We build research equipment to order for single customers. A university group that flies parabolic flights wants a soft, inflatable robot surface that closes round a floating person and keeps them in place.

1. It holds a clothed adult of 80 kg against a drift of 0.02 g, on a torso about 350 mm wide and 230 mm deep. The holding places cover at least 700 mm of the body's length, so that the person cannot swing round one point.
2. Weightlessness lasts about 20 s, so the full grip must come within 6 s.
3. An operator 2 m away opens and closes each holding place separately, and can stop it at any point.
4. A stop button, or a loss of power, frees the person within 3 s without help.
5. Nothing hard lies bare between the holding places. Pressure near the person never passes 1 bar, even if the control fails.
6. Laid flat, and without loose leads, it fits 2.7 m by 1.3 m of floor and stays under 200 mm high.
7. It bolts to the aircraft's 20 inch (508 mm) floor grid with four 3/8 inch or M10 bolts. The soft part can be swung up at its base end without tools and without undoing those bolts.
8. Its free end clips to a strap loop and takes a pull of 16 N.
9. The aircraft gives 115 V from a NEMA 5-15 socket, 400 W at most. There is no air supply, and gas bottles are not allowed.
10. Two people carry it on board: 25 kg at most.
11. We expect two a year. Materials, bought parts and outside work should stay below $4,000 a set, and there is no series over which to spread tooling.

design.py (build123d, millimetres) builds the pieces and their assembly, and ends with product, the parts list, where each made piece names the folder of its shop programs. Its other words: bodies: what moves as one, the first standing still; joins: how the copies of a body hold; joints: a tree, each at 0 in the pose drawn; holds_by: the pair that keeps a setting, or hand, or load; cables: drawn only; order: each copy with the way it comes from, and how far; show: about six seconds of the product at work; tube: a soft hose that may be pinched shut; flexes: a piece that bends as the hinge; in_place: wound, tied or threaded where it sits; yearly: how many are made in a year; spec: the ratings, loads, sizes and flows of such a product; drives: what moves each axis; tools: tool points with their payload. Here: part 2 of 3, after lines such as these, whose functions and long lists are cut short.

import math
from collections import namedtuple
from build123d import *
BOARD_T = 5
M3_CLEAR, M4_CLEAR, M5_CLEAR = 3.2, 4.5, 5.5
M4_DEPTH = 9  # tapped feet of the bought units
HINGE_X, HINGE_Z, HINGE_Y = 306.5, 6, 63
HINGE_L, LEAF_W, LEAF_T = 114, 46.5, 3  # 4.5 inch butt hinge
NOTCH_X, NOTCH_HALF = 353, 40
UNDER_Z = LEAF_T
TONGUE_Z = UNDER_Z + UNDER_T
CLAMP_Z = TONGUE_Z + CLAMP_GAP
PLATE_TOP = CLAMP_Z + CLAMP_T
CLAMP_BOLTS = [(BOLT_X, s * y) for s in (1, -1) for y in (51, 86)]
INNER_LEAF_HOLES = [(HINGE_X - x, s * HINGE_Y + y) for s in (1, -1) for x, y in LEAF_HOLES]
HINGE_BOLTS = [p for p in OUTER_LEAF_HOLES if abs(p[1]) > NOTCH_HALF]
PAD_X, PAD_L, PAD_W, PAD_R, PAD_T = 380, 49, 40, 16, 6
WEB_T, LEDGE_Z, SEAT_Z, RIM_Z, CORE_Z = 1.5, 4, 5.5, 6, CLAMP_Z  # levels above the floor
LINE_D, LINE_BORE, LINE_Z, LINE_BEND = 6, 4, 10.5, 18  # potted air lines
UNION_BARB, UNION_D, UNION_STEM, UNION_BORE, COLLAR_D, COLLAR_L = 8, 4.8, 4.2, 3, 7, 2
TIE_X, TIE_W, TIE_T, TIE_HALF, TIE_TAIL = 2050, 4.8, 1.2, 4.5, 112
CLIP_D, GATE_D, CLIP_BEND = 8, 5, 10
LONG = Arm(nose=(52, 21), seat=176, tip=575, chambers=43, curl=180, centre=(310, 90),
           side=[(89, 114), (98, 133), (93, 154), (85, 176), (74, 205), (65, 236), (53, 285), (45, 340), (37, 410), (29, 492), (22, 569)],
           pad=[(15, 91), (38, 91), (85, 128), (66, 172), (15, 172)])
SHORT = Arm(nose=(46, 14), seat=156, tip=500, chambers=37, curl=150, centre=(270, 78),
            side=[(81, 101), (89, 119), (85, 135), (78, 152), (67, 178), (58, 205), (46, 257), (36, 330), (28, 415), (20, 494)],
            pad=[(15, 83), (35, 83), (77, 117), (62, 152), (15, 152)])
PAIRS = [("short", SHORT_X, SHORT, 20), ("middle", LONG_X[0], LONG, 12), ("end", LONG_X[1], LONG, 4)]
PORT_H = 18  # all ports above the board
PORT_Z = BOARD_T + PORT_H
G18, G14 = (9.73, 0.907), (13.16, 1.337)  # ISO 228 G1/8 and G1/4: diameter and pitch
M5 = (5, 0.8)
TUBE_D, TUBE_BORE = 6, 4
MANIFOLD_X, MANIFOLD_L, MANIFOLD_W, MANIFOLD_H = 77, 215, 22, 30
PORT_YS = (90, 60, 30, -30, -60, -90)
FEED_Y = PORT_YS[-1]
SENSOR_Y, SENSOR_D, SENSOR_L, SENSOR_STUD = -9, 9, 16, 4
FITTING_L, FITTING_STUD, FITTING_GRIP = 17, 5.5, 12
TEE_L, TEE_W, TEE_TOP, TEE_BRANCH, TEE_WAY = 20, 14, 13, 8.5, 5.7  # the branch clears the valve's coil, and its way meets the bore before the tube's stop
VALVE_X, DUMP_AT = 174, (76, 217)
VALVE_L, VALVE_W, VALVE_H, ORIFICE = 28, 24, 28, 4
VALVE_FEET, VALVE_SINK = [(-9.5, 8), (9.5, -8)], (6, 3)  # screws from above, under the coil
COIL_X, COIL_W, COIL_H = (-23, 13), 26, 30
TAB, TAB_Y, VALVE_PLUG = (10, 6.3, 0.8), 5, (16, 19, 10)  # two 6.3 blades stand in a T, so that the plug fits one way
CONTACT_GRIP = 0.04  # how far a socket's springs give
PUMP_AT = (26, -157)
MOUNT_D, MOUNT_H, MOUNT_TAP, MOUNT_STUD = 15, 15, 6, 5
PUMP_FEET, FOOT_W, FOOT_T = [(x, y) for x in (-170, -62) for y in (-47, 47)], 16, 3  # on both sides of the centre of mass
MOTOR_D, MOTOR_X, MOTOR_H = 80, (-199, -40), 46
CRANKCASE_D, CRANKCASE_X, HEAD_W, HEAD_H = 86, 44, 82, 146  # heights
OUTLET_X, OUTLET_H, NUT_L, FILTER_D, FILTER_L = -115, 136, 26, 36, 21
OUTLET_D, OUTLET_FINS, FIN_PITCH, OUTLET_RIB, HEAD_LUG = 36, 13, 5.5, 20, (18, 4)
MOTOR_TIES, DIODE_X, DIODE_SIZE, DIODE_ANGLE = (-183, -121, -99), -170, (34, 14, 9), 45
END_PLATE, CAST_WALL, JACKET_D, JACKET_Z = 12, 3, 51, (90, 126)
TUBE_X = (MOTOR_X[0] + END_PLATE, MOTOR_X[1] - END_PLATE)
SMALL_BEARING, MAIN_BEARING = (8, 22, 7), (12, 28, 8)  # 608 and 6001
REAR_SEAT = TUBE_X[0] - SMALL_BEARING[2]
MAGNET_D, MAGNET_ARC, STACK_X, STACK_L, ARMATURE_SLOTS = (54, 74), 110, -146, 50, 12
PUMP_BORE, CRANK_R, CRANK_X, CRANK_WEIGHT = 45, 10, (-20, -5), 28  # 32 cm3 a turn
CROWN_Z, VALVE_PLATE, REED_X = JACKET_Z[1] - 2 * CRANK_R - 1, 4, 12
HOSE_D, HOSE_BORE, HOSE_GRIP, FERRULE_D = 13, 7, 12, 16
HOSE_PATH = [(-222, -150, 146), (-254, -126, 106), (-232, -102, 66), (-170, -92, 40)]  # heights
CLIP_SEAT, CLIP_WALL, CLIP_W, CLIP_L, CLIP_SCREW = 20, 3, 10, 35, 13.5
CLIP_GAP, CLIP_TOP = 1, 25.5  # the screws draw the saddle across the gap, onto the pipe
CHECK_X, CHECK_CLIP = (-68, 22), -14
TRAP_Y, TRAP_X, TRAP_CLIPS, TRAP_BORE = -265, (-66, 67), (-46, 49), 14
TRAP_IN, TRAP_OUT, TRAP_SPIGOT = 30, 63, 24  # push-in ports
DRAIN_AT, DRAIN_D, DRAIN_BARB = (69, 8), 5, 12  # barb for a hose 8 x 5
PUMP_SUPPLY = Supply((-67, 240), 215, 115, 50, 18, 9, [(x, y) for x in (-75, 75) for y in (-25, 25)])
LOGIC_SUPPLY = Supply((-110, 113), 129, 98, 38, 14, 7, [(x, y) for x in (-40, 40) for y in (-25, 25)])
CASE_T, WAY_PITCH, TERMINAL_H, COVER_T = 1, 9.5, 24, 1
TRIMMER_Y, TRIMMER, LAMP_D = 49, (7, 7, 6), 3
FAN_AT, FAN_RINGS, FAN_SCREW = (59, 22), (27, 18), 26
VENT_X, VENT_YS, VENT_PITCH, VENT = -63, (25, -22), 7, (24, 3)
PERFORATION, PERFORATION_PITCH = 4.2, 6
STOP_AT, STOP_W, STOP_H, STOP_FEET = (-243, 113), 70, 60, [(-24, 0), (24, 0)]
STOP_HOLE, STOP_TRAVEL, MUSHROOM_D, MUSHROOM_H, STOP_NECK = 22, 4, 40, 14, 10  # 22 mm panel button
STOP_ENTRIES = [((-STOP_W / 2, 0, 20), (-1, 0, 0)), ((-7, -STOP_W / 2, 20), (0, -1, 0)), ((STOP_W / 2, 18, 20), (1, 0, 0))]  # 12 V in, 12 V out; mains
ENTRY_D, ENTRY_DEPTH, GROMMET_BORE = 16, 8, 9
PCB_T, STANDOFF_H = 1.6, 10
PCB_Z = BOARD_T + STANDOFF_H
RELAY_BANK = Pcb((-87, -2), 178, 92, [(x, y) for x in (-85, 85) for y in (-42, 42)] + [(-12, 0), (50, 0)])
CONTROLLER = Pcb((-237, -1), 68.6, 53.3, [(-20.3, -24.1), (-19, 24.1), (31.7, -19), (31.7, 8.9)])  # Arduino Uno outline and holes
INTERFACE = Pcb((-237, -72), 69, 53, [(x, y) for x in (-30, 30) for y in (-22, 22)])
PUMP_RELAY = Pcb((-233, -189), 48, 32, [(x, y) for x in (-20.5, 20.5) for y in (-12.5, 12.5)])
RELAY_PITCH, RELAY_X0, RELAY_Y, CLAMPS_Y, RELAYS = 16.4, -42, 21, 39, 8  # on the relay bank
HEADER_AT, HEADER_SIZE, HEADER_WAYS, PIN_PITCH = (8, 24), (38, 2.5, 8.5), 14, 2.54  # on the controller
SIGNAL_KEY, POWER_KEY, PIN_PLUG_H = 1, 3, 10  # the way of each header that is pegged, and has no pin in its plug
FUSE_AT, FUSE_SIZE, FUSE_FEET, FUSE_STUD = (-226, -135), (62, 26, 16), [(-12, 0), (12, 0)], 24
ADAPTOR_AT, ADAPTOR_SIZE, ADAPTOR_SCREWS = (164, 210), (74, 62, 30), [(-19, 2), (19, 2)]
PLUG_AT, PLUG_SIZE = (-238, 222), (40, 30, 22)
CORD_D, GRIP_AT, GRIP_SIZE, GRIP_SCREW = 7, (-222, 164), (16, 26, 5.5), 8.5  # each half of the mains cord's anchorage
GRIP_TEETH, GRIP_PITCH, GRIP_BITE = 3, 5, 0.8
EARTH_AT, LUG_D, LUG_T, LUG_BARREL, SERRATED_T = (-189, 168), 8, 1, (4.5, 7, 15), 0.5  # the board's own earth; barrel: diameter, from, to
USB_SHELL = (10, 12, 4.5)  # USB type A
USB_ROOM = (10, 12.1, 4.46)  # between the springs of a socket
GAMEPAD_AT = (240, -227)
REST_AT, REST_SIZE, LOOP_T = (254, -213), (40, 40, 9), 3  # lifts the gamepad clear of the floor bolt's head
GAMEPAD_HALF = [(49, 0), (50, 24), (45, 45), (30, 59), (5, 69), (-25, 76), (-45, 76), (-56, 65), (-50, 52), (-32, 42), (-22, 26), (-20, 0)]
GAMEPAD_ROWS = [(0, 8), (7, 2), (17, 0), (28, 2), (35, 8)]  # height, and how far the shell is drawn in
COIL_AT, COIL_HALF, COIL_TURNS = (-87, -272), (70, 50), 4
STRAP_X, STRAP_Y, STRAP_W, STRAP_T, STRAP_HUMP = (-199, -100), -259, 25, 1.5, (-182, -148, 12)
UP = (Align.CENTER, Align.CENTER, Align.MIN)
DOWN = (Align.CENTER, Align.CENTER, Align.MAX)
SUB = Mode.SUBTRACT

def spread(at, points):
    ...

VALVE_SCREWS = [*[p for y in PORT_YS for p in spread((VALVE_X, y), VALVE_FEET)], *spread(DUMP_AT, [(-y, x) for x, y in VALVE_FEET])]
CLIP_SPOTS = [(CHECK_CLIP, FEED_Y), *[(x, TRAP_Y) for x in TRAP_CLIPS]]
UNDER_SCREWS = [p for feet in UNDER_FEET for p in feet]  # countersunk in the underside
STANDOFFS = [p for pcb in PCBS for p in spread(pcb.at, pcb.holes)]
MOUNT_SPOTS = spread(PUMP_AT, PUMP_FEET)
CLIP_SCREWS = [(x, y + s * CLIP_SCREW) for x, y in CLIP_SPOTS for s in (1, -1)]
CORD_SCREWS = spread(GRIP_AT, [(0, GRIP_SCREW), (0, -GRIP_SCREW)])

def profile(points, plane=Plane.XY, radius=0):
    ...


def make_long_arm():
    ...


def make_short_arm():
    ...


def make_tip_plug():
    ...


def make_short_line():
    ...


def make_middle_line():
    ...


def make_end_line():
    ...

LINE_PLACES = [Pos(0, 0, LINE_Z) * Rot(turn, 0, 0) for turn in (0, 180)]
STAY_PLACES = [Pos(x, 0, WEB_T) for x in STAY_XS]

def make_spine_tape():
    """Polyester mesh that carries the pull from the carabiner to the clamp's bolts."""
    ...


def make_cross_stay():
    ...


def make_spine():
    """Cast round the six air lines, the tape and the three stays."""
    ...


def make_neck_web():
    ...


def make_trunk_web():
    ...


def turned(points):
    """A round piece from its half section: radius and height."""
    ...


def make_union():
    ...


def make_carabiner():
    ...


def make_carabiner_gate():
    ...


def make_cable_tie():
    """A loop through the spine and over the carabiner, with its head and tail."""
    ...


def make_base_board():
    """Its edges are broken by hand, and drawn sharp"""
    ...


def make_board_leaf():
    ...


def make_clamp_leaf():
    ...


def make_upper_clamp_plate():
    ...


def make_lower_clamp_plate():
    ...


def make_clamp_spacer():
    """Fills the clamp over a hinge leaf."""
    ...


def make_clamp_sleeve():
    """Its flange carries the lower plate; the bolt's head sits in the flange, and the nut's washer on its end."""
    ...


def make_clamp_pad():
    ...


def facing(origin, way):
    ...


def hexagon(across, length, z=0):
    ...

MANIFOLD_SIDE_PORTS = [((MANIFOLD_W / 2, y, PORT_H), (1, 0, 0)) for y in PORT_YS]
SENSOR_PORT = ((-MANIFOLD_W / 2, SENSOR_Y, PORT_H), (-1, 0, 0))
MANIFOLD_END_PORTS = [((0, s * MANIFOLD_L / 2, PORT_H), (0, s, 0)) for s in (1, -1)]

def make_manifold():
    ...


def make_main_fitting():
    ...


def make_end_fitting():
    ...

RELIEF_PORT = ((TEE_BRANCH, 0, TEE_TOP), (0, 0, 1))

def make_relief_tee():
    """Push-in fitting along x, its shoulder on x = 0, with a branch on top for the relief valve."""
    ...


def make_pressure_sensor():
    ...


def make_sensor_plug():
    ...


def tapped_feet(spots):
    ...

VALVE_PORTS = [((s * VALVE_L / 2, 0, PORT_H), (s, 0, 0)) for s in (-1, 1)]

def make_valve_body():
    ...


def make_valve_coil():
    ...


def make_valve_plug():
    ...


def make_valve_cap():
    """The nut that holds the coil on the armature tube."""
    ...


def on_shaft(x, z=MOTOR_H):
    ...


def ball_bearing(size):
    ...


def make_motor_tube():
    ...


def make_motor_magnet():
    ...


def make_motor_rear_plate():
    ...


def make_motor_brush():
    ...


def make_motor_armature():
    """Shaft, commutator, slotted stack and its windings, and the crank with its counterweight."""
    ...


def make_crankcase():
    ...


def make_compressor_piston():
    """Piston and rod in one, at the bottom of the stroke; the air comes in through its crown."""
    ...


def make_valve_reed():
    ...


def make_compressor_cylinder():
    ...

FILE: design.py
def make_compressor_head():
    """Finned head with the outlet valve's room, finned outlet, union nut and ferrule."""
    with BuildPart() as part:
        with BuildSketch(Plane.XY.offset(HEAD_H)):
            RectangleRounded(HEAD_W, HEAD_W, 16)
        extrude(amount=JACKET_Z[1] - HEAD_H)
        with BuildSketch(Plane.XY.offset(HEAD_H)):
            with GridLocations(5.5, 0, 7, 1):
                Rectangle(2.5, HEAD_W - 8)
            with GridLocations(5.5, 0, 13, 1):
                Rectangle(2.5, HEAD_W / 2)
        extrude(amount=8)
        with Locations((0, 0, HEAD_H)):
            with GridLocations(58, 58, 2, 2):  # head bolts
                Cylinder(5, 5, align=UP)
                add(hexagon(5, 4, 2), mode=SUB)
        with Locations(on_shaft(OUTLET_X, OUTLET_H)):
            Cylinder(9, -OUTLET_X, align=UP)
        with Locations(*[on_shaft(OUTLET_X + FIN_PITCH * k, OUTLET_H) for k in range(OUTLET_FINS)]):
            Cylinder(OUTLET_D / 2, 2, align=UP)
        with Locations((OUTLET_X, 0, OUTLET_H)):  # flat rib over the fins
            Box(-OUTLET_X - HEAD_W / 2, OUTLET_RIB, OUTLET_D / 2 + 0.5, align=(Align.MIN, Align.CENTER, Align.MIN))
        with Locations((0, 0, JACKET_Z[1])):  # side lugs
            Box(HEAD_LUG[0], HEAD_W + 2 * HEAD_LUG[1], HEAD_H - JACKET_Z[1], align=UP)
        with Locations(facing((OUTLET_X, 0, OUTLET_H), (-1, 0, 0))):
            add(hexagon(17, 10))
            Cylinder(FERRULE_D / 2, NUT_L, align=UP)
        with Locations(on_shaft(OUTLET_X - NUT_L, OUTLET_H)):
            Cylinder(HOSE_D / 2, HOSE_GRIP, align=UP, mode=SUB)
            Cylinder(HOSE_BORE / 2, NUT_L - OUTLET_X, align=UP, mode=SUB)
        with Locations((0, 0, JACKET_Z[1] + VALVE_PLATE)):
            Cylinder(HEAD_W / 2 - 2 * CAST_WALL, HEAD_H - JACKET_Z[1] - VALVE_PLATE - CAST_WALL, align=UP, mode=SUB)
            with Locations((-REED_X, 0)):
                Cylinder(HOSE_BORE / 2, VALVE_PLATE, align=DOWN, mode=SUB)
    return part.part


def make_intake_filter():
    with BuildPart() as part:
        Cylinder(FILTER_D / 2, FILTER_L, align=UP)
        chamfer(part.edges().filter_by(GeomType.CIRCLE), 1.5)
        Cylinder(FILTER_D / 2 - 4, FILTER_L - 2, align=UP, mode=SUB)
        with PolarLocations(11, 8):
            Hole(2)
    return part.part


def make_leader_hose():
    """Braided hose from the head's ferrule to that of the check valve, above the board's top face."""
    start, end = Vector(PUMP_AT[0] + OUTLET_X - NUT_L, PUMP_AT[1], MOUNT_H + OUTLET_H), Vector(CHECK_X[0], FEED_Y, PORT_H)
    grip = Vector(HOSE_GRIP, 0, 0)
    with BuildPart() as part:
        with BuildLine():
            Line(start + grip, start - grip)
            Spline(start - grip, *HOSE_PATH, end - grip, tangents=((-1, 0, 0), (1, 0, 0)), tangent_scalars=(1, 1))
            Line(end - grip, end + grip)
        with BuildSketch(Plane(start + grip, z_dir=-grip)):
            Circle(HOSE_D / 2)
            Circle(HOSE_BORE / 2, mode=SUB)
        sweep()
    return part.part


def make_motor_tie():
    """A cable tie round the motor, about z, with its head."""
    with BuildPart() as part:
        with BuildSketch():
            Circle(MOTOR_D / 2 + TIE_T)
            with Locations((0, MOTOR_D / 2)):
                Rectangle(6, 5, align=(Align.CENTER, Align.MIN))
            Circle(MOTOR_D / 2, mode=SUB)
        extrude(amount=TIE_W / 2, both=True)
    return part.part


def make_motor_diode():
    """A potted block on the motor's tube, about the motor's axis; the first tie passes through it."""
    length, width, height = DIODE_SIZE
    with BuildPart() as part:
        with Locations((0, MOTOR_D / 2 + height / 2 - 1, 0)):
            Box(width, height, length)
        fillet(part.edges().filter_by(Axis.Y), 2)
        Cylinder(MOTOR_D / 2, length, mode=SUB)
        with Locations((0, 0, MOTOR_TIES[0] - DIODE_X)):
            Cylinder(MOTOR_D / 2 + TIE_T, TIE_W + 0.4, mode=SUB)
    return part.part


def make_rubber_mount():
    with BuildPart() as part:
        Cylinder(MOUNT_D / 2, MOUNT_H, align=UP)
        Cylinder(M5[0] / 2, MOUNT_STUD, align=DOWN)
        with Locations((0, 0, MOUNT_H)):
            Cylinder(M5[0] / 2, MOUNT_TAP, align=DOWN, mode=SUB)
    return part.part


def make_check_valve():
    """Hose ferrule, valve and outlet along z."""
    length = CHECK_X[1] - CHECK_X[0]
    with BuildPart() as part:
        Cylinder(FERRULE_D / 2, length, align=UP)
        add(hexagon(17, 10, 24))
        with Locations((0, 0, CHECK_CLIP - CHECK_X[0])):
            Cylinder(CLIP_SEAT / 2, 24)
        add(hexagon(15, 14, length - 14))
        with Locations((0, 0, length)):
            Cylinder(G18[0] / 2, FITTING_STUD + 2, align=DOWN, mode=SUB)
        Cylinder(HOSE_D / 2, HOSE_GRIP, align=UP, mode=SUB)
        Hole(HOSE_BORE / 2)
    return part.part


SAFETY_PORT = ((TRAP_X[1] + 9, 0, 0), (1, 0, 0))
TRAP_PORTS = [facing((x, TRAP_SPIGOT, 0), (0, 1, 0)) for x in (TRAP_IN, TRAP_OUT)]
DRAIN_PORT = facing((*DRAIN_AT, 0), (1, 1, 0))


def make_trap():
    """Condensate trap along x: a capped elbow at one end, a tee at the other; all air passes through it."""
    with BuildPart() as part:
        with Locations(facing((TRAP_X[0], 0, 0), (1, 0, 0))):
            Cylinder(CLIP_SEAT / 2, TRAP_X[1] - TRAP_X[0], align=UP)
            add(hexagon(24, 18, 28))
        with Locations((TRAP_X[0], 0, 0)):
            Cylinder(12, 26)
            add(hexagon(12, 5, 13))
        with Locations((TRAP_X[1], 0, 0)):
            Box(18, 24, 24)
        with Locations(DRAIN_PORT):  # the float keeps it shut
            tip, neck = TRAP_SPIGOT, TRAP_SPIGOT - DRAIN_BARB
            add(turned([(0, 0), (DRAIN_D / 2 + 1.5, 0), (DRAIN_D / 2 + 1.5, neck), (DRAIN_D / 2, neck), (DRAIN_D / 2, tip - 5), (DRAIN_D / 2 + 0.5, tip - 5),
                        (DRAIN_D / 2 - 0.2, tip), (1.5, tip), (1.5, 2), (0, 2)]))
        with Locations(*TRAP_PORTS):
            Cylinder(TUBE_D / 2 + 2, TRAP_SPIGOT, align=DOWN)
            Cylinder(TUBE_D / 2 + 2.8, 1.5, align=DOWN)  # release ring
            Cylinder(TUBE_D / 2 + 0.05, FITTING_GRIP, align=DOWN, mode=SUB)
            Cylinder(TUBE_BORE / 2 + 0.25, TRAP_SPIGOT, align=DOWN, mode=SUB)
        with Locations(facing((TRAP_X[0], 0, 0), (1, 0, 0))):
            Cylinder(TRAP_BORE / 2, TRAP_X[1] - TRAP_X[0], align=UP, mode=SUB)
        with Locations(facing(*SAFETY_PORT)):
            Cylinder(G18[0] / 2, SAFETY_PORT[0][0] - TRAP_X[1], align=DOWN, mode=SUB)
    return part.part


def make_safety_valve():
    with BuildPart() as part:
        add(hexagon(14, 6))
        Cylinder(G18[0] / 2, FITTING_STUD, align=DOWN)
        Cylinder(5, 14, align=UP)
        Cylinder(2, 20, align=UP)
        Cylinder(ORIFICE / 2, 2 * FITTING_STUD, mode=SUB)  # up to the seat
        with Locations((0, 0, 9)):
            Cylinder(2, 10, rotation=(90, 0, 0), mode=SUB)  # the outlets behind it
        with Locations(Pos(0, 0, 26) * Rot(90, 0, 0) * Rot(0, 90, 0)):
            Torus(8, 0.9)  # pull ring
    return part.part


def make_pipe_clip():
    """A cradle for a pipe that lies along x."""
    with BuildPart() as part:
        with BuildSketch(Plane.YZ):
            Rectangle(CLIP_L, PORT_H - CLIP_GAP / 2, align=(Align.CENTER, Align.MIN))
            with Locations((0, PORT_H)):
                Circle(CLIP_SEAT / 2, mode=SUB)
        extrude(amount=CLIP_W / 2, both=True)
        with GridLocations(0, 2 * CLIP_SCREW, 1, 2):
            Hole(M3_CLEAR / 2 + 0.1)
    return part.part


def make_pipe_saddle():
    """The cradle's upper half, which two screws draw down on the pipe."""
    with BuildPart() as part:
        with BuildSketch(Plane.YZ):
            with Locations((0, PORT_H)):
                Circle(CLIP_SEAT / 2 + CLIP_WALL)
                Rectangle(CLIP_L, CLIP_TOP - PORT_H, align=(Align.CENTER, Align.MIN))
                Circle(CLIP_SEAT / 2, mode=SUB)
            Rectangle(CLIP_L, PORT_H + CLIP_GAP / 2, align=(Align.CENTER, Align.MIN), mode=SUB)
        extrude(amount=CLIP_W / 2, both=True)
        with GridLocations(0, 2 * CLIP_SCREW, 1, 2):
            Hole(M3_CLEAR / 2 + 0.1)
    return part.part


# ---------------------------------------------------------------- electrics
def supply_case(supply):
    """Sheet case, open at the terminal end."""
    with BuildPart() as part:
        Box(supply.length, supply.width, supply.height, align=UP)
        fillet(part.edges().filter_by(Axis.X), 1.5)
        with Locations((-CASE_T, 0, CASE_T)):
            Box(supply.length, supply.width - 2 * CASE_T, supply.height - 2 * CASE_T, align=UP, mode=SUB)
        with Locations((-supply.length / 2, 0, M4_DEPTH + 3)):
            Box(2 * supply.ledge, supply.width, supply.height, align=UP, mode=SUB)
        with Locations(*supply.feet):
            Cylinder(5, M4_DEPTH + 1, align=UP)
        add(tapped_feet(supply.feet), mode=SUB)
    return part.part


def supply_circuit(supply):
    with BuildPart() as part:
        with Locations((-CASE_T / 2, 0, M4_DEPTH + 1)):
            Box(supply.length - CASE_T, supply.width - 2 * CASE_T, 2, align=UP)
        with Locations((supply.ledge / 2 - CASE_T, 0, M4_DEPTH + 1)):
            Box(supply.length - supply.ledge - 4, supply.width - 6, supply.height - M4_DEPTH - 4, align=UP)
    return part.part


def way(supply, k):
    """Screw k of a supply's terminal strip, on its top face."""
    return (-supply.length / 2 + supply.ledge / 2, (k - (supply.ways - 1) / 2) * WAY_PITCH - 8, TERMINAL_H)


def supply_terminals(supply):
    with BuildPart() as part:
        with Locations(*[way(supply, k) for k in range(supply.ways)]):
            Box(supply.ledge - 3, WAY_PITCH, TERMINAL_H - M4_DEPTH - 3, align=DOWN)
            Box(supply.ledge - 3, WAY_PITCH - 1.5, 4, align=DOWN, mode=SUB)
        with Locations(*[Pos(way(supply, k)) * Pos(0, 0, -4) for k in range(supply.ways)]):
            Cylinder(3, 2, align=UP)
    return part.part


def terminal_cover(supply):
    """The flap that keeps fingers off the screws."""
    with BuildPart() as part:
        with Locations(way(supply, (supply.ways - 1) / 2)):
            Box(supply.ledge - 3, supply.ways * WAY_PITCH, COVER_T, align=UP)
    return part.part


def make_pump_supply():
    with BuildPart() as part:
        add(supply_case(PUMP_SUPPLY))
        with BuildSketch(Plane.XY.offset(PUMP_SUPPLY.height)):
            with Locations(*[(VENT_X, y) for y in VENT_YS]):
                with GridLocations(VENT_PITCH, 0, 5, 1):
                    SlotOverall(*VENT, rotation=90)
            for ring, start in zip(FAN_RINGS, (9, -21)):
                for k in range(6):
                    SlotArc(CenterArc(FAN_AT, ring, start + 60 * k + 3, 36, mode=Mode.PRIVATE), 4)
            with Locations(FAN_AT):
                with GridLocations(9, 9, 2, 2):
                    Circle(1.5)
        extrude(amount=-CASE_T, mode=SUB)
        with Locations(*[(FAN_AT[0] + s * FAN_SCREW, FAN_AT[1] + s * FAN_SCREW, PUMP_SUPPLY.height) for s in (1, -1)]):
            Cylinder(2.8, 1, align=UP)
    return part.part


def make_pump_supply_circuit():
    return supply_circuit(PUMP_SUPPLY)


def make_pump_supply_trimmer():
    """The trimmer and the lamp beside the terminals."""
    with BuildPart() as part:
        Box(*TRIMMER, align=UP)
        with Locations((0, 0, TRIMMER[2])):
            Box(1, 4, 1, align=DOWN, mode=SUB)
        with Locations(((TRIMMER[0] + LAMP_D) / 2 - 0.5, 0)):
            Cylinder(LAMP_D / 2, TRIMMER[2], align=UP)
    return part.part


def make_pump_supply_terminals():
    return supply_terminals(PUMP_SUPPLY)


def make_logic_supply():
    with BuildPart() as part:
        add(supply_case(LOGIC_SUPPLY))
        with BuildSketch(Plane.XY.offset(LOGIC_SUPPLY.height)):
            with Locations((LOGIC_SUPPLY.ledge / 2 - 3, 0)):
                with HexLocations(PERFORATION_PITCH / 2, 19, 14):
                    Circle(PERFORATION / 2)
        extrude(amount=-CASE_T, mode=SUB)
    return part.part


def make_logic_supply_circuit():
    return supply_circuit(LOGIC_SUPPLY)


def make_logic_supply_terminals():
    return supply_terminals(LOGIC_SUPPLY)


def make_stop_box():
    with BuildPart() as part:
        with BuildSketch():
            RectangleRounded(STOP_W, STOP_W, 7)
        extrude(amount=STOP_H)
        fillet(part.edges().group_by(Axis.Z)[-1], 2)
        with BuildSketch(Plane.XY.offset(STOP_H - 20)):  # seam of the lid
            Rectangle(STOP_W, STOP_W)
            RectangleRounded(STOP_W - 1.5, STOP_W - 1.5, 6.5, mode=SUB)
        extrude(amount=1, mode=SUB)
        with Locations((0, 0, STOP_H)):
            with GridLocations(STOP_W - 17, STOP_W - 17, 2, 2):  # lid screws
                Cylinder(4, 4, align=DOWN, mode=SUB)
            Cylinder(15, STOP_NECK - STOP_TRAVEL, align=UP)
            Cylinder(STOP_HOLE / 2, 2 * STOP_NECK, mode=SUB)
        with Locations((0, 0, STOP_H - STOP_NECK)):  # room for the plunger's collar
            Cylinder(STOP_HOLE / 2 + 2.2, 2 + STOP_TRAVEL, align=DOWN, mode=SUB)
        with Locations(*[facing(*entry) for entry in STOP_ENTRIES]):
            Cylinder(ENTRY_D / 2, ENTRY_DEPTH, align=DOWN, mode=SUB)
        add(tapped_feet(STOP_FEET), mode=SUB)
    return part.part


def make_stop_grommet():
    bore, seat = GROMMET_BORE / 2, ENTRY_D / 2
    return turned([(bore, -3), (seat, -3), (seat, 0), (seat + 2, 0), (seat + 1, 1.5), (bore, 1.5)])


def make_stop_mushroom():
    stem, top = STOP_HOLE / 2 - 0.1, STOP_NECK + MUSHROOM_H
    with BuildPart() as part:
        add(turned([(0, -STOP_NECK - 2), (stem + 2, -STOP_NECK - 2), (stem + 2, -STOP_NECK), (stem, -STOP_NECK), (stem, STOP_NECK), (MUSHROOM_D / 2, STOP_NECK),
            (MUSHROOM_D / 2, top), (0, top)]))
        fillet(part.edges().group_by(Axis.Z)[-1], 7)
    return part.part


def make_stop_key():
    with BuildPart() as part:
        Cylinder(8, 2, align=UP)
        with BuildSketch(Plane.YZ):
            with Locations((0, 11)):
                RectangleRounded(16, 16, 5)
                Circle(2, mode=SUB)
            Rectangle(7, 4, align=(Align.CENTER, Align.MIN))
        extrude(amount=1, both=True)
    return part.part


def make_lid_screw():
    with BuildPart() as part:
        Cylinder(3.5, 3, align=UP)
        with Locations((0, 0, 3)):
            Box(1, 7, 1, align=DOWN, mode=SUB)
    return part.part


def bare_board(pcb):
    with BuildPart() as part:
        with BuildSketch():
            RectangleRounded(pcb.length, pcb.width, 1.5)
            with Locations(*pcb.holes):
                Circle(M3_CLEAR / 2, mode=SUB)
        extrude(amount=PCB_T)
    return part.part


def make_relay_bank():
    return bare_board(RELAY_BANK)


def make_interface_board():
    return bare_board(INTERFACE)


def blocks(rows):
    """Parts that stand on a bought board: x, y, length, width, height."""
    with BuildPart() as part:
        for x, y, *size in rows:
            with Locations((x, y, PCB_T)):
                Box(*size, align=UP)
    return part.part


def make_controller():
    with BuildPart() as part:
        add(bare_board(CONTROLLER))
        add(blocks([(8, -4, 14, 14, 1.6), (-8, 9, 7, 7, 1.2), (-10, -4, 4.5, 11, 3.5), (-29, 19, 6, 6, 3.5), (25, 0, 5, 7.5, 8)]))  # chips, crystal, reset key, header
        with Locations((-15, -16, PCB_T), (-8, -16, PCB_T)):
            Cylinder(3.1, 6, align=UP)
    return part.part


def pin_places(key):
    return Locations(*[((k - (HEADER_WAYS - 1) / 2) * PIN_PITCH, 0, HEADER_SIZE[2]) for k in range(HEADER_WAYS) if k != key])


def pin_header(key):
    with BuildPart() as part:
        Box(*HEADER_SIZE, align=UP)
        with pin_places(key):
            Box(0.64 - CONTACT_GRIP, 1, 6, align=DOWN, mode=SUB)
    return part.part


def pin_plug(key):
    with BuildPart() as part:
        with Locations((0, 0, HEADER_SIZE[2])):
            Box(HEADER_WAYS * PIN_PITCH, PIN_PITCH, PIN_PLUG_H, align=UP)
        with pin_places(key):
            Box(0.64, 0.64, 5.5, align=DOWN)
    return part.part


def make_controller_header():
    return pin_header(SIGNAL_KEY)


def make_controller_power_header():
    return pin_header(POWER_KEY)


def make_signal_plug():
    return pin_plug(SIGNAL_KEY)


def make_power_plug():
    return pin_plug(POWER_KEY)


def make_controller_jack():
    with BuildPart() as part:
        Box(14, 9, 11, align=UP)
        with Locations(facing((-7, 0, 6.5), (-1, 0, 0))):
            Cylinder(3.1, 10, align=DOWN, mode=SUB)
    return part.part


def make_controller_socket():
    with BuildPart() as part:
        Box(20, 14, 11, align=UP)
        with Locations((-10, 0, 5.5)):
            Box(*USB_ROOM, align=(Align.MIN, Align.CENTER, Align.CENTER), mode=SUB)
    return part.part


def usb_end():
    """The moulded end of a USB lead, which points along x."""
    with BuildPart() as part:
        with BuildSketch(Plane.YZ):
            RectangleRounded(14, 10, 3)
        extrude(amount=-22)
        with Locations(facing((-22, 0, 0), (-1, 0, 0))):
            Cone(4.5, 3, 10, align=UP)
    return part.part


def make_usb_plug():
    with BuildPart() as part:
        add(usb_end())
        Box(*USB_SHELL, align=(Align.MIN, Align.CENTER, Align.CENTER))
    return part.part


def make_usb_lead_socket():
    with BuildPart() as part:
        add(usb_end())
        Box(*USB_ROOM, align=(Align.MAX, Align.CENTER, Align.CENTER), mode=SUB)
    return part.part


def make_pump_relay():
    with BuildPart() as part:
        add(bare_board(PUMP_RELAY))
        add(blocks([(1, 0, 24, 27, 20), (19, 0, 9, 17, 13), (-19, 0, 8, 15, 10)]))  # relay, load terminals, coil terminals
    return part.part


def make_fuse_holder():
    with BuildPart() as part:
        Box(*FUSE_SIZE, align=UP)
        fillet(part.edges().filter_by(Axis.Z), 5)
        with Locations((0, 0, FUSE_SIZE[2])):
            Box(30, 16, 8, align=UP)
        add(tapped_feet(FUSE_FEET), mode=SUB)
    return part.part


def make_fuse_stud():
    with BuildPart() as part:
        add(hexagon(10, 5))
        Cylinder(3, 9, align=UP)
    return part.part


def make_usb_adaptor():
    length, width, height = ADAPTOR_SIZE
    with BuildPart() as part:
        Box(length, width, height, align=UP)
        fillet(part.edges().filter_by(Axis.Y), 9)
        with Locations((0, -2, height)):
            Box(length - 24, 1, 0.6, align=DOWN, mode=SUB)
        with Locations((0, -width / 2, height / 2)):
            with GridLocations(14, 0, 4, 1):  # USB A outlets
                Box(5.5, 18, 13, mode=SUB)
        with Locations(*ADAPTOR_SCREWS):
            Hole(M3_CLEAR / 2)
    return part.part


def make_mains_plug():
    length, width, height = PLUG_SIZE
    with BuildPart() as part:
        for x, share in ((-length / 2, 1), (0, 1), (length / 2, 0.45)):
            with BuildSketch(Plane.YZ.offset(x)):
                RectangleRounded(width * share, height * share, 8 * share)
        loft(ruled=True)
        with Locations((-length / 2 - 8, 6.35, 3), (-length / 2 - 8, -6.35, 3)):  # NEMA 5-15 blades and earth pin
            Box(16, 1.5, 6.3)
        with Locations(facing((-length / 2, 0, -6), (-1, 0, 0))):
            Cylinder(2.4, 19, align=UP)
    return part.part


def make_cord_clamp():
    """One half of the anchorage; the cord lies along x in its top face, and the teeth sink into the sheath."""
    length, _, height = GRIP_SIZE
    bore = CORD_D / 2
    teeth = [(bore - bite, (k - (GRIP_TEETH - 1) / 2) * GRIP_PITCH + side) for k in range(GRIP_TEETH) for bite, side in ((0, -1), (GRIP_BITE, -0.3), (GRIP_BITE, 0.3), (0, 1))]
    with BuildPart() as part:
        Box(*GRIP_SIZE, align=UP)
        fillet(part.edges().filter_by(Axis.Z), 3)
        with Locations(on_shaft(0, height)):
            add(turned([(0, -length / 2), (bore, -length / 2), *teeth, (bore, length / 2), (0, length / 2)]), mode=SUB)
        with GridLocations(0, 2 * GRIP_SCREW, 1, 2):
            Hole(M4_CLEAR / 2)
    return part.part


def make_earth_lug():
    """Ring terminal; its barrel points along x."""
    barrel, start, end = LUG_BARREL
    with BuildPart() as part:
        with BuildSketch():
            Circle(LUG_D / 2)
            Rectangle(start + 1, barrel - 1, align=(Align.MIN, Align.CENTER))
            Circle(M4_CLEAR / 2, mode=SUB)
        extrude(amount=LUG_T)
        with Locations(facing((start, 0, barrel / 2), (1, 0, 0))):
            Cylinder(barrel / 2, end - start, align=UP)
            Cylinder(barrel / 2 - 0.9, end - start, align=UP, mode=SUB)
    return part.part


def make_gamepad():
    rim = [Vector(p) for p in GAMEPAD_HALF + [(x, -y) for x, y in GAMEPAD_HALF[-2:0:-1]]]
    inward = [(after - before).normalized().rotate(Axis.Z, 90) for before, after in zip(rim[-1:] + rim, rim[1:] + rim[:1])]
    top = GAMEPAD_ROWS[-1][0]
    with BuildPart() as part:
        for z, inset in GAMEPAD_ROWS:
            with BuildSketch(Plane.XY.offset(z)):
                with BuildLine():
                    add(Edge.make_spline([p + n * inset for p, n in zip(rim, inward)], periodic=True, parameters=list(range(len(rim) + 1))))
                make_face()
        loft()
        with Locations((22, 38, top), (0, -20, top)):  # thumb sticks
            Cone(12, 5, 6, align=UP)
            Cylinder(4, 13, align=UP)
            with Locations((0, 0, 11)):
                Cylinder(9, 4, align=UP)
        with Locations((0, 20, top)):  # direction pad
            Box(22, 7, 3, align=UP)
            Box(7, 22, 3, align=UP)
        with Locations((20, -38, top)):
            with PolarLocations(11, 4):
                Cylinder(4.8, 3, align=UP)
        with Locations((32, 0, top)):
            Cylinder(6.5, 1.5, align=UP)
        with Locations((19, 10, top), (19, -10, top)):
            Cylinder(3, 2, align=UP)
        with Locations(*[Pos(44, s * 36, 23) * Rot(0, 0, s * 16) for s in (1, -1)]):  # shoulder keys
            Box(14, 26, 8)
    return part.part


def make_gamepad_rest():
    with BuildPart() as part:
        Box(*REST_SIZE, align=UP)
        fillet(part.edges().filter_by(Axis.Z), 4)
    return part.part


def make_gamepad_pad():
    """Hook-and-loop pad: one half sticks to the rest, the other to the gamepad."""
    with BuildPart() as part:
        Box(REST_SIZE[0] - 4, REST_SIZE[1] - 4, LOOP_T, align=UP)
    return part.part


def make_strap():
    """Hook-and-loop strap that holds the coiled lead down."""
    left, right, rise = STRAP_HUMP
    under = [(STRAP_X[0], 0), (left - 5, 0), (left, rise), (right, rise), (right + 5, 0), (STRAP_X[1], 0)]
    over = [(x + STRAP_T * k, z + STRAP_T) for (x, z), k in zip(under, (0, -0.7, -0.7, 0.7, 0.7, 0))]
    with BuildPart() as part:
        extrude(profile(under + over[::-1], Plane.XZ), STRAP_W / 2, both=True)
    return part.part


# ---------------------------------------------------------------- fasteners
def screw(d, length, head, key):
    """head: its outline from the shank outward and up; key: across the flats of the socket."""
    top = head[-1][1]
    with BuildPart() as part:
        add(turned([(0, -length), (0.4 * d, -length), (d / 2, 0.1 * d - length), *head, (0, top)]))
        add(hexagon(key, d, top - 0.4 * d), mode=SUB)
    return part.part


def countersunk(d, length):  # ISO 10642
    return screw(d, length, [(d / 2, -0.62 * d), (1.12 * d, 0)], {4: 2.5, 5: 3}[d])


def button_head(d, length):  # ISO 7380
    return screw(d, length, [(d / 2, 0), (0.95 * d, 0), (0.95 * d, 0.08 * d), (0.8 * d, 0.3 * d), (0.38 * d, 0.55 * d)], {3: 2, 4: 2.5, 5: 3}[d])


def cap_head(d, length):  # ISO 4762
    return screw(d, length, [(d / 2, 0), (0.75 * d + 0.5, 0), (0.75 * d + 0.5, 0.9 * d), (0.65 * d + 0.5, d)], {3: 2.5}[d])


def make_nut():  # ISO 7040 M5
    with BuildPart() as part:
        add(hexagon(8, 4.7))
        Cylinder(3.6, 6.2, align=UP)
        Hole(2.5)
    return part.part


def make_washer():  # ISO 7089 M5
    return turned([(2.65, 0), (5, 0), (5, 1), (2.65, 1)])


def make_serrated_washer():  # DIN 6798 M4, pressed flat
    return turned([(2.15, 0), (4, 0), (4, SERRATED_T), (2.15, SERRATED_T)])


def make_standoff():
    with BuildPart() as part:
        add(hexagon(5, STANDOFF_H))
        Cylinder(1.5, BOARD_T, align=DOWN)
        with Locations((0, 0, STANDOFF_H)):
            Cylinder(1.5, 6, align=DOWN, mode=SUB)
    return part.part


# ---------------------------------------------------------------- places
def on_board(at, z=0):
    return Pos(*at, BOARD_T + z)


def round_motor(x, angle):
    """On the motor's axis, with y at an angle from the top toward the far side."""
    return PUMP_PLACE * Pos(x, 0, MOTOR_H) * Rot(90 - angle, 0, 0) * Rot(0, 90, 0)


OVER = Rot(180, 0, 0)
SIDES = (("left", 0), ("right", 180))
ARM_PLACES = [(f"{name} {side}", arm, Pos(x, 0, 0) * Rot(0, 0, turn)) for name, x, arm, _ in PAIRS for side, turn in SIDES]
LINE_YS = [s * y for *_, y in PAIRS for s in (1, -1)]
HINGE_PLACES = [Pos(HINGE_X, s * HINGE_Y, HINGE_Z) for s in (1, -1)]
VALVE_PLACES = [on_board((VALVE_X, y)) for y in PORT_YS] + [on_board(DUMP_AT) * Rot(0, 0, 90)]
TEE_PLACES = [place * Pos(VALVE_L / 2, 0, PORT_H) for place in VALVE_PLACES[:-1]]  # the dump valve needs none
MANIFOLD_PLACE = on_board((MANIFOLD_X, 0))
SENSOR_PLACE = MANIFOLD_PLACE * facing(*SENSOR_PORT)
PUMP_PLACE = on_board(PUMP_AT, MOUNT_H)
TRAP_PLACE = Pos(0, TRAP_Y, PORT_Z)
STOP_TOP = on_board(STOP_AT, STOP_H)
CONTROLLER_PLACE = on_board(CONTROLLER.at, STANDOFF_H)
SIGNAL_HEADER, POWER_HEADER = [CONTROLLER_PLACE * Pos(HEADER_AT[0], s * HEADER_AT[1], PCB_T) for s in (1, -1)]
SOCKET_X, SOCKET_Y = -28, -4
LUG_PLACES = [on_board(EARTH_AT, SERRATED_T + k * LUG_T) * Rot(0, 0, turn) for k, turn in enumerate((-90, 90))]
CARABINER_PLACE = Pos(TIE_X, 0, CORE_Z + CLIP_D / 2)
LINK_AT = (-52, -224)  # the gamepad's plug, in the socket of the coiled lead

MAIN_FITTINGS = [*[MANIFOLD_PLACE * facing(*port) for port in MANIFOLD_SIDE_PORTS], *[place * facing(*VALVE_PORTS[0]) for place in VALVE_PLACES],
    facing((CHECK_X[1], FEED_Y, PORT_Z), (1, 0, 0))]
END_FITTINGS = [MANIFOLD_PLACE * facing(*port) for port in MANIFOLD_END_PORTS]

if __name__ == "__main__":
    long_arm, short_arm, tip_plug, union = make_long_arm(), make_short_arm(), make_tip_plug(), make_union()
    short_line, middle_line, end_line = make_short_line(), make_middle_line(), make_end_line()
    board_leaf, clamp_leaf, spacer, sleeve = make_board_leaf(), make_clamp_leaf(), make_clamp_spacer(), make_clamp_sleeve()
    valve_body, valve_coil, valve_cap, valve_plug = make_valve_body(), make_valve_coil(), make_valve_cap(), make_valve_plug()
    main_fitting, end_fitting, stay, motor_tie = make_main_fitting(), make_end_fitting(), make_cross_stay(), make_motor_tie()
    mount, clip, saddle, standoff, nut, washer = make_rubber_mount(), make_pipe_clip(), make_pipe_saddle(), make_standoff(), make_nut(), make_washer()
    lid_screw, cord_clamp, stud, usb_plug = make_lid_screw(), make_cord_clamp(), make_fuse_stud(), make_usb_plug()
    reed, magnet, brush, small_bearing = make_valve_reed(), make_motor_magnet(), make_motor_brush(), ball_bearing(SMALL_BEARING)
    lug, lock_washer, grommet = make_earth_lug(), make_serrated_washer(), make_stop_grommet()
    under_screw, leaf_screw, bolt, long_screw = countersunk(4, 10), countersunk(5, 8), countersunk(5, 30), cap_head(3, 30)
    foot_screw, cord_screw, earth_screw = button_head(5, 8), button_head(4, 16), button_head(4, 8)
    pcb_screw, adaptor_screw = button_head(3, 6), button_head(3, 35)
    tee, relief = make_relief_tee(), make_safety_valve()
    assembly = Compound(children=[
        Pos(0, 0, 0) * make_base_board(),  # Base board-1
        Pos(0, 0, 0) * make_spine(),  # Spine-1
        Pos(0, 0, 0) * make_neck_web(),  # Neck web-1
        Pos(0, 0, 0) * make_trunk_web(),  # Trunk web-1
        Pos(0, 0, TONGUE_Z) * make_spine_tape(),  # Spine tape-1
        *[place * stay for place in STAY_PLACES],  # Cross stay
        *[place * short_line for place in LINE_PLACES],  # Short feed line
        *[place * middle_line for place in LINE_PLACES],  # Middle feed line
        *[place * end_line for place in LINE_PLACES],  # End feed line
        *[place * short_arm for _, arm, place in ARM_PLACES if arm is SHORT],  # Short arm
        *[place * long_arm for _, arm, place in ARM_PLACES if arm is LONG],  # Long arm
        *[place * facing((0, arm.tip, LINE_Z), (0, -1, 0)) * tip_plug for _, arm, place in ARM_PLACES],  # Tip plug
        *[place * facing((0, arm.nose[0], LINE_Z), (0, 1, 0)) * union for _, arm, place in ARM_PLACES],  # Barbed union
        *[facing((NOTCH_X, y, LINE_Z), (-1, 0, 0)) * union for y in LINE_YS],  # Barbed union
        CARABINER_PLACE * make_carabiner(),  # Carabiner-1
        CARABINER_PLACE * make_carabiner_gate(),  # Carabiner gate-1
        Pos(TIE_X, 0, 0) * make_cable_tie(),  # Cable tie-1
        *[place * board_leaf for place in HINGE_PLACES],  # Board leaf
        *[place * clamp_leaf for place in HINGE_PLACES],  # Clamp leaf
        *[on_board(p, LEAF_T) * leaf_screw for p in INNER_LEAF_HOLES],  # Leaf screw
        Pos(0, 0, UNDER_Z) * make_lower_clamp_plate(),  # Lower clamp plate-1
        Pos(0, 0, TONGUE_Z) * spacer,  # Clamp spacer-1
        Pos(0, 0, CLAMP_Z) * OVER * spacer,  # Clamp spacer-2
        *[Pos(*p, 0) * sleeve for p in CLAMP_BOLTS],  # Clamp sleeve
        Pos(0, 0, CLAMP_Z) * make_upper_clamp_plate(),  # Upper clamp plate-1
        Pos(PAD_X, 0, PLATE_TOP) * make_clamp_pad(),  # Clamp pad-1
        *[Pos(*p, 0) * OVER * bolt for p in HINGE_BOLTS],  # Hinge bolt
        *[Pos(*p, 0) * OVER * bolt for p in CLAMP_BOLTS],  # Clamp bolt
        *[Pos(*p, PLATE_TOP) * washer for p in HINGE_BOLTS + CLAMP_BOLTS],  # Clamp washer
        *[Pos(*p, PLATE_TOP + 1) * nut for p in HINGE_BOLTS + CLAMP_BOLTS],  # Clamp lock nut
        MANIFOLD_PLACE * make_manifold(),  # Manifold-1
        SENSOR_PLACE * make_pressure_sensor(),  # Pressure sensor-1
        SENSOR_PLACE * Pos(0, 0, SENSOR_L) * make_sensor_plug(),  # Sensor plug-1
        *[place * valve_body for place in VALVE_PLACES],  # Regulator valve body
        *[place * valve_coil for place in VALVE_PLACES],  # Regulator valve coil
        *[place * valve_cap for place in VALVE_PLACES],  # Regulator valve cap
        *[place * valve_plug for place in VALVE_PLACES],  # Valve plug
        *[on_board(p, VALVE_H - VALVE_SINK[1]) * long_screw for p in VALVE_SCREWS],  # Valve screw
        *[place * main_fitting for place in MAIN_FITTINGS],  # Main fitting
        *[place * end_fitting for place in END_FITTINGS],  # End fitting
        *[place * tee for place in TEE_PLACES],  # Relief tee
        *[place * facing(*RELIEF_PORT) * relief for place in TEE_PLACES],  # Relief valve
        PUMP_PLACE * make_crankcase(),  # Compressor crankcase-1
        PUMP_PLACE * make_compressor_cylinder(),  # Compressor cylinder-1
        PUMP_PLACE * make_compressor_head(),  # Compressor head-1
        PUMP_PLACE * make_compressor_piston(),  # Compressor piston-1
        *[PUMP_PLACE * Pos(0, 0, z) * reed for z in (CROWN_Z, JACKET_Z[1] + VALVE_PLATE)],  # Compressor reed
        PUMP_PLACE * make_motor_tube(),  # Motor tube-1
        *[PUMP_PLACE * on_shaft(STACK_X) * Rot(0, 0, turn - MAGNET_ARC / 2) * magnet for turn in (0, 180)],  # Motor magnet
        PUMP_PLACE * make_motor_armature(),  # Motor armature-1
        *[PUMP_PLACE * Pos(TUBE_X[0], 0, MOTOR_H) * Rot(turn, 0, 0) * brush for turn in (0, 180)],  # Motor brush
        PUMP_PLACE * make_motor_rear_plate(),  # Motor rear plate-1
        PUMP_PLACE * on_shaft(TUBE_X[1]) * ball_bearing(MAIN_BEARING),  # Main bearing-1
        *[PUMP_PLACE * place * small_bearing for place in (on_shaft(REAR_SEAT), on_shaft(-SMALL_BEARING[2] / 2, MOTOR_H - CRANK_R))],  # Small bearing
        PUMP_PLACE * on_shaft(CRANKCASE_X) * make_intake_filter(),  # Intake filter-1
        round_motor(DIODE_X, DIODE_ANGLE) * make_motor_diode(),  # Motor diode-1
        *[round_motor(x, -DIODE_ANGLE) * motor_tie for x in MOTOR_TIES],  # Motor tie
        on_board((0, 0)) * make_leader_hose(),  # Leader hose-1
        *[on_board(p) * mount for p in MOUNT_SPOTS],  # Rubber mount
        *[PUMP_PLACE * Pos(*p, FOOT_T) * foot_screw for p in PUMP_FEET],  # Foot screw
        facing((CHECK_X[0], FEED_Y, PORT_Z), (1, 0, 0)) * make_check_valve(),  # Check valve-1
        TRAP_PLACE * make_trap(),  # Condensate trap-1
        TRAP_PLACE * facing(*SAFETY_PORT) * make_safety_valve(),  # Safety valve-1
        *[on_board(p) * clip for p in CLIP_SPOTS],  # Pipe clip
        *[on_board(p) * saddle for p in CLIP_SPOTS],  # Pipe saddle
        *[on_board(p, CLIP_TOP) * long_screw for p in CLIP_SCREWS],  # Clip screw
        on_board(PUMP_SUPPLY.at) * make_pump_supply(),  # Pump supply-1
        on_board(PUMP_SUPPLY.at) * make_pump_supply_circuit(),  # Pump supply circuit-1
        on_board(PUMP_SUPPLY.at) * make_pump_supply_terminals(),  # Pump supply terminals-1
        on_board(PUMP_SUPPLY.at) * terminal_cover(PUMP_SUPPLY),  # Pump supply cover-1
        on_board(PUMP_SUPPLY.at, M4_DEPTH + 3) * Pos(way(PUMP_SUPPLY, 0)[0], TRIMMER_Y, 0) * make_pump_supply_trimmer(),  # Pump supply trimmer-1
        on_board(LOGIC_SUPPLY.at) * make_logic_supply(),  # Logic supply-1
        on_board(LOGIC_SUPPLY.at) * make_logic_supply_circuit(),  # Logic supply circuit-1
        on_board(LOGIC_SUPPLY.at) * make_logic_supply_terminals(),  # Logic supply terminals-1
        on_board(LOGIC_SUPPLY.at) * terminal_cover(LOGIC_SUPPLY),  # Logic supply cover-1
        on_board(STOP_AT) * make_stop_box(),  # Stop button box-1
        *[STOP_TOP * place * Pos(0, 0, -4) * lid_screw for place in GridLocations(STOP_W - 17, STOP_W - 17, 2, 2)],  # Stop button lid screw
        *[on_board(STOP_AT) * facing(*entry) * grommet for entry in STOP_ENTRIES],  # Stop button grommet
        STOP_TOP * make_stop_mushroom(),  # Stop button mushroom-1
        STOP_TOP * Pos(0, 0, STOP_NECK + MUSHROOM_H) * make_stop_key(),  # Stop button key-1
        on_board(FUSE_AT) * make_fuse_holder(),  # Fuse holder-1
        *[on_board(FUSE_AT, FUSE_SIZE[2]) * Pos(s * FUSE_STUD, 0, 0) * stud for s in (1, -1)],  # Fuse stud
        *[Pos(*p, 0) * OVER * under_screw for p in UNDER_SCREWS],  # Mounting screw
        *[on_board(p) * standoff for p in STANDOFFS],  # Standoff
        on_board(RELAY_BANK.at, STANDOFF_H) * make_relay_bank(),  # Relay bank-1
        on_board(INTERFACE.at, STANDOFF_H) * make_interface_board(),  # Interface board-1
        on_board(PUMP_RELAY.at, STANDOFF_H) * make_pump_relay(),  # Pump relay-1
        CONTROLLER_PLACE * make_controller(),  # Controller-1
        SIGNAL_HEADER * make_controller_header(),  # Controller header-1
        POWER_HEADER * make_controller_power_header(),  # Controller power header-1
        SIGNAL_HEADER * make_signal_plug(),  # Signal plug-1
        POWER_HEADER * make_power_plug(),  # Power plug-1
        CONTROLLER_PLACE * Pos(-31, -19, PCB_T) * make_controller_jack(),  # Controller jack-1
        CONTROLLER_PLACE * Pos(SOCKET_X, SOCKET_Y, PCB_T) * make_controller_socket(),  # Controller USB socket-1
        CONTROLLER_PLACE * Pos(SOCKET_X - 10, SOCKET_Y, PCB_T + 5.5) * usb_plug,  # USB plug-1
        on_board(LINK_AT, 5) * make_usb_lead_socket(),  # USB lead socket-1
        on_board(LINK_AT, 5) * Rot(0, 0, 180) * usb_plug,  # Gamepad plug-1
        *[on_board(p, STANDOFF_H + PCB_T) * pcb_screw for p in STANDOFFS],  # Board screw
        on_board(ADAPTOR_AT) * make_usb_adaptor(),  # USB adaptor-1
        *[on_board(p, ADAPTOR_SIZE[2]) * adaptor_screw for p in spread(ADAPTOR_AT, ADAPTOR_SCREWS)],  # Adaptor screw
        on_board(PLUG_AT, PLUG_SIZE[2] / 2) * make_mains_plug(),  # Mains plug-1
        *[place * cord_clamp for place in (on_board(GRIP_AT), on_board(GRIP_AT, 2 * GRIP_SIZE[2]) * OVER)],  # Cord clamp
        *[on_board(EARTH_AT, z) * lock_washer for z in (0, SERRATED_T + 2 * LUG_T)],  # Serrated washer
        *[place * lug for place in LUG_PLACES],  # Earth lug
        *[on_board(p, 2 * GRIP_SIZE[2]) * cord_screw for p in CORD_SCREWS],  # Cord clamp screw
        on_board(EARTH_AT, 2 * (SERRATED_T + LUG_T)) * earth_screw,  # Earth screw-1
        on_board(REST_AT) * make_gamepad_rest(),  # Gamepad rest-1
        on_board(REST_AT, REST_SIZE[2]) * make_gamepad_pad(),  # Gamepad pad-1
        on_board(GAMEPAD_AT, REST_SIZE[2] + LOOP_T) * make_gamepad(),  # Gamepad-1
        on_board((0, STRAP_Y)) * make_strap(),  # Strap-1
    ])


# ---------------------------------------------------------------- leads and hoses
def lead(d, finish, *points):
    """A lead through points on the board; a fourth word names another body."""
    spots = [Vector(*p[:3]) for p in points]
    pull = lambda a, b: (b - a) / (b - a).length ** 2 if a != b else Vector()
    ways = [pull(a, p) + pull(p, b) for a, p, b in zip(spots[:1] + spots, spots, spots[1:] + spots[-1:])]
    return {"d": d, "finish": finish, "through": [[p[3] if len(p) > 3 else "board", [round(v, 1) for v in spot], [round(v, 3) for v in w.normalized()]]
        for p, spot, w in zip(points, spots, ways)]}


def terminal(supply, k):
    """The way into screw k of a supply, from outside."""
    x, y, z = way(supply, k)
    return [(supply.at[0] + x - back, supply.at[1] + y, BOARD_T + z - 2) for back in (14, 3)]


def on_pcb(pcb, spot, dx=0, dy=0, z=4):
    return (pcb.at[0] + spot[0] + dx, pcb.at[1] + spot[1] + dy, PCB_Z + PCB_T + z)


def header_pin(pcb, spot, dx=0, dy=0, top=8):
    return [on_pcb(pcb, spot, dx, dy, z) for z in (top + 12, top)]


def controller_pin(side, dx=0):
    """The way into the plug on the signal header (1) or the power header (-1)."""
    return header_pin(CONTROLLER, (HEADER_AT[0], side * HEADER_AT[1]), dx, top=HEADER_SIZE[2] + PIN_PLUG_H)


def along(place, *depths):
    return [tuple((place * Pos(0, 0, depth)).position) for depth in depths]


def pushed_in(mouth):
    """The way of a tube into a push-in port, down to its stop."""
    return along(mouth, 3, 0, -FITTING_GRIP)


def into(fitting_place):
    return pushed_in(fitting_place * Pos(0, 0, FITTING_L))


def over_hinge(y, line):
    """A slack loop from a valve to the clamp's notch, and onto the barb of its line."""
    loop = [(241, 1.19, 26, 0.02), (271, 1.3, 34, 0.17), (284, 1.13, 29, 0.35), (294, 0.79, 26, 0.38), (314, 0.09, 20, -0.03)]  # x, swing, z, rise
    return [*[(x, line + swing * (y - line), z + rise * abs(y)) for x, swing, z, rise in loop],
            *[(NOTCH_X - COLLAR_L - back, line, LINE_Z, "spine") for back in (UNION_BARB + 8, UNION_BARB, 0)]]


def channel(row, k, pole):
    """The way into pole -1, 0 or 1 of a relay's terminals; row 1 is the far one."""
    return [on_pcb(RELAY_BANK, (RELAY_X0 + k * RELAY_PITCH, row * CLAMPS_Y), -5 * pole * row, row * out) for out in (13, 2)]


def inlet(pcb, spot, pole):
    return [on_pcb(pcb, spot, -out, 2.5 * pole) for out in (13, 2)]


def barrel(k):
    """The way into earth lug k."""
    return [tuple((LUG_PLACES[k] * Pos(LUG_BARREL[2] + out, 0, LUG_BARREL[0] / 2)).position) for out in (6, -4)]


def entry(k, across=0, up=0):
    """The way out of the stop button's box through grommet k."""
    (x, y, z), (dx, dy, _) = STOP_ENTRIES[k]
    return [(STOP_AT[0] + x + out * dx - across * dy, STOP_AT[1] + y + out * dy + across * dx, BOARD_T + z + up) for out in (-ENTRY_DEPTH, 3)]


def tab(place, side):
    return [tuple((place * Pos(COIL_X[0] - VALVE_PLUG[0] - out, TAB_Y * side, VALVE_H + COIL_H / 2)).position) for out in (7, 0)]


def on_motor(x, angle):
    return (x, PUMP_AT[1] + (MOTOR_D / 2 + 3) * math.sin(math.radians(angle)), BOARD_T + MOUNT_H + MOTOR_H + (MOTOR_D / 2 + 3) * math.cos(math.radians(angle)))


def twisted(k, xs):
    return [(x, 2.2 * math.cos(math.radians(60 * k + 4 * x)), 42 + 2.2 * math.sin(math.radians(60 * k + 4 * x))) for x in xs]


def coiled():
    angles = [math.radians(-45 * k + 90) for k in range(8 * COIL_TURNS - 1)]
    grow = lambda k: 4.5 * (COIL_TURNS - 1 - k / 8) + 2
    return [(COIL_AT[0] + (COIL_HALF[0] + grow(k)) * math.cos(a), COIL_AT[1] + (COIL_HALF[1] + grow(k)) * math.sin(a), 25 + 15 * math.cos(a))
        for k, a in enumerate(angles)]


BLACK, RED, WHITE, GREEN, BLUE, TUBE = "black rubber", "#b81c2c plastic", "#ecebe4 plastic", "#2f8f6a plastic", "#3f8fd0 plastic", "clear"
GRIPPED = [(GRIP_AT[0] + k * GRIP_SIZE[0] * 0.7, GRIP_AT[1], BOARD_T + GRIP_SIZE[2]) for k in (-2, -1, 0, 1)]
CORD_END, ADAPTOR_CORD_END = (-204, *GRIPPED[0][1:]), (-184, 151, 44)
TRAP_INLET, TRAP_OUTLET = [TRAP_PLACE * port for port in TRAP_PORTS]
VALVE_INLETS = [place * facing(*VALVE_PORTS[0]) for place in VALVE_PLACES]
TEE_MOUTHS = [place * facing((TEE_L, 0, 0), (1, 0, 0)) for place in TEE_PLACES]
hoses = [
    lead(TUBE_D, TUBE, *into(MAIN_FITTINGS[-1])[::-1], (52, -92.7, 23), (59.3, -100, 22), (62, -110, 20), (60, -130, 15), (52, -157, 10),
        (38, -190, 14), (TRAP_IN, -222, 22), *pushed_in(TRAP_INLET)),
    lead(TUBE_D, TUBE, *pushed_in(TRAP_OUTLET)[::-1], (TRAP_OUT + 1, -220, PORT_Z), (MANIFOLD_X - 1, -165, PORT_Z), *into(END_FITTINGS[1])),
    *[lead(TUBE_D, TUBE, *into(port)[::-1], *into(valve)) for port, valve in zip([*MAIN_FITTINGS[:len(PORT_YS)], END_FITTINGS[0]], VALVE_INLETS)],
    *[lead(TUBE_D, TUBE, *pushed_in(mouth)[::-1], *over_hinge(y, line)) for mouth, y, line in zip(TEE_MOUTHS, PORT_YS, sorted(LINE_YS, reverse=True))],
    lead(DRAIN_D + 3, BLUE, *along(TRAP_PLACE * DRAIN_PORT, TRAP_SPIGOT - DRAIN_BARB, TRAP_SPIGOT, TRAP_SPIGOT + 3), (108, -228, 19), (138, -224, 11), (170, -213, 10),
        (192, -199, 10), (211, -195, 10)),
]
wires = [
    lead(CORD_D, BLACK, (PLUG_AT[0] + PLUG_SIZE[0] / 2, PLUG_AT[1], 16), (-202, 220, 26), (-186, 206, 58), (-150, 200, 61), (-110, 212, 60), (-75, 220, 60),
        (-54, 200, 60), (-72, 174, 60), (-110, 176, 61), (-150, 186, 66), (-186, 184, 66), (-208, 200, 80),
         (-182, 208, 92), (-140, 206, 78), (-100, 203, 67), (-78, 182, 70), (-104, 160, 66), (-145, 182, 76), (-185, 212, 70), (-222, 242, 40), (-262, 243, 31),
         (-290, 212, 14), (-274, 172, 10), *GRIPPED, CORD_END),
    lead(2.5, BLACK, CORD_END, (-197, 160, 13), (-192, 148, 20), (-191, 137, 24), (-197, 130, 25), *entry(2, -1.5)[::-1]),
    lead(2.5, BLACK, *entry(2, 1.5), (-198, 136, 27), (-196, 150, 29), (-196, 172, 28), (-195, 187, 27), *terminal(PUMP_SUPPLY, 0)),
    lead(2.5, WHITE, CORD_END, (-197, 168, 13), (-195, 182, 18), *terminal(PUMP_SUPPLY, 1)),
    lead(2.5, GREEN, CORD_END, (-201, 156, 9), (-204, 144, 8), (-196, 137, 8), *barrel(0)),
    lead(2.5, GREEN, *barrel(1)[::-1], (-194, 202, 16), (-190, 212, 25), *terminal(PUMP_SUPPLY, 2)),
    *[lead(2.5, colour, *terminal(PUMP_SUPPLY, k)[::-1], (-192 - 3 * k, 180, 34), (-192 - 3 * k, 148, 34), *terminal(LOGIC_SUPPLY, 6 - k))
        for k, colour in enumerate((BLACK, WHITE, GREEN))],
    lead(3.5, BLACK, (ADAPTOR_AT[0], ADAPTOR_AT[1] + ADAPTOR_SIZE[1] / 2, 20), (160, 256, 17), (136, 282, 8), (106, 297, 8), (82, 270, 8), (60, 244, 8),
        (51, 205, 10), (52, 182, 30), (50, 196, 54), (28, 204, 59), (0, 192, 58), (-45, 186, 58), (-72, 168, 50),
         (-140, 164, 47), ADAPTOR_CORD_END),
    *[lead(2, colour, ADAPTOR_CORD_END, (-191 - 2 * k, 143 - 8 * k, 36), *terminal(LOGIC_SUPPLY, 6 - k)) for k, colour in enumerate((BLACK, WHITE))],
    lead(4, RED, *terminal(PUMP_SUPPLY, 6)[::-1], (-200, 236, 44), (-200, 150, 44), (-197, 40, 12), (-192, -70, 9), (-190, -118, 22),
        (FUSE_AT[0] + FUSE_STUD + 3, FUSE_AT[1] + 2, 28)),
    lead(4, RED, (FUSE_AT[0] - FUSE_STUD, FUSE_AT[1] - 3, 28), (-244, -154, 32), (-215, -159, 30), (-194, -165, 26), (-194, -181, 24),
        on_pcb(PUMP_RELAY, (23.5, 4), z=7)),
    lead(4, RED, on_motor(-27, 50), on_motor(-60, 64), on_motor(-108, 62), on_motor(-122, 46), on_motor(-100, 34), on_motor(-62, 40), on_motor(-46, 26),
        on_motor(-70, 14), on_motor(-130, 16), (-168, -156, 110), (-194, -176, 84), (-198, -212, 44), (-192, -206, 26),
         (-198, -194, 24), on_pcb(PUMP_RELAY, (23.5, -4), z=7)),
    lead(4, BLACK, on_motor(-27, 20), on_motor(-70, 4), on_motor(-120, 18), on_motor(-150, 26), (-170, -130, 110), (-186, -118, 88), (-189, -112, 50),
        (-194, -96, 30), (-199, -66, 28), (-201, 0, 24), (-203, 70, 30), (-204, 150, 50), (-206, 222, 50), *terminal(PUMP_SUPPLY, 5)),
    lead(3, RED, on_motor(PUMP_AT[0] + DIODE_X + DIODE_SIZE[0] / 2, DIODE_ANGLE + 4), on_motor(-108, 54), on_motor(-60, 56), on_motor(-27, 50)),
    lead(3, BLACK, on_motor(PUMP_AT[0] + DIODE_X + DIODE_SIZE[0] / 2, DIODE_ANGLE - 4), on_motor(-105, 44), on_motor(-60, 47), on_motor(-27, 20)),
    lead(4, BLACK, *terminal(LOGIC_SUPPLY, 1)[::-1], (-196, 104, 20), (-198, 160, 22), (-228, 192, 9), (-272, 178, 18), (-298, 142, 14), (-294, 118, 22), *entry(0)[::-1]),
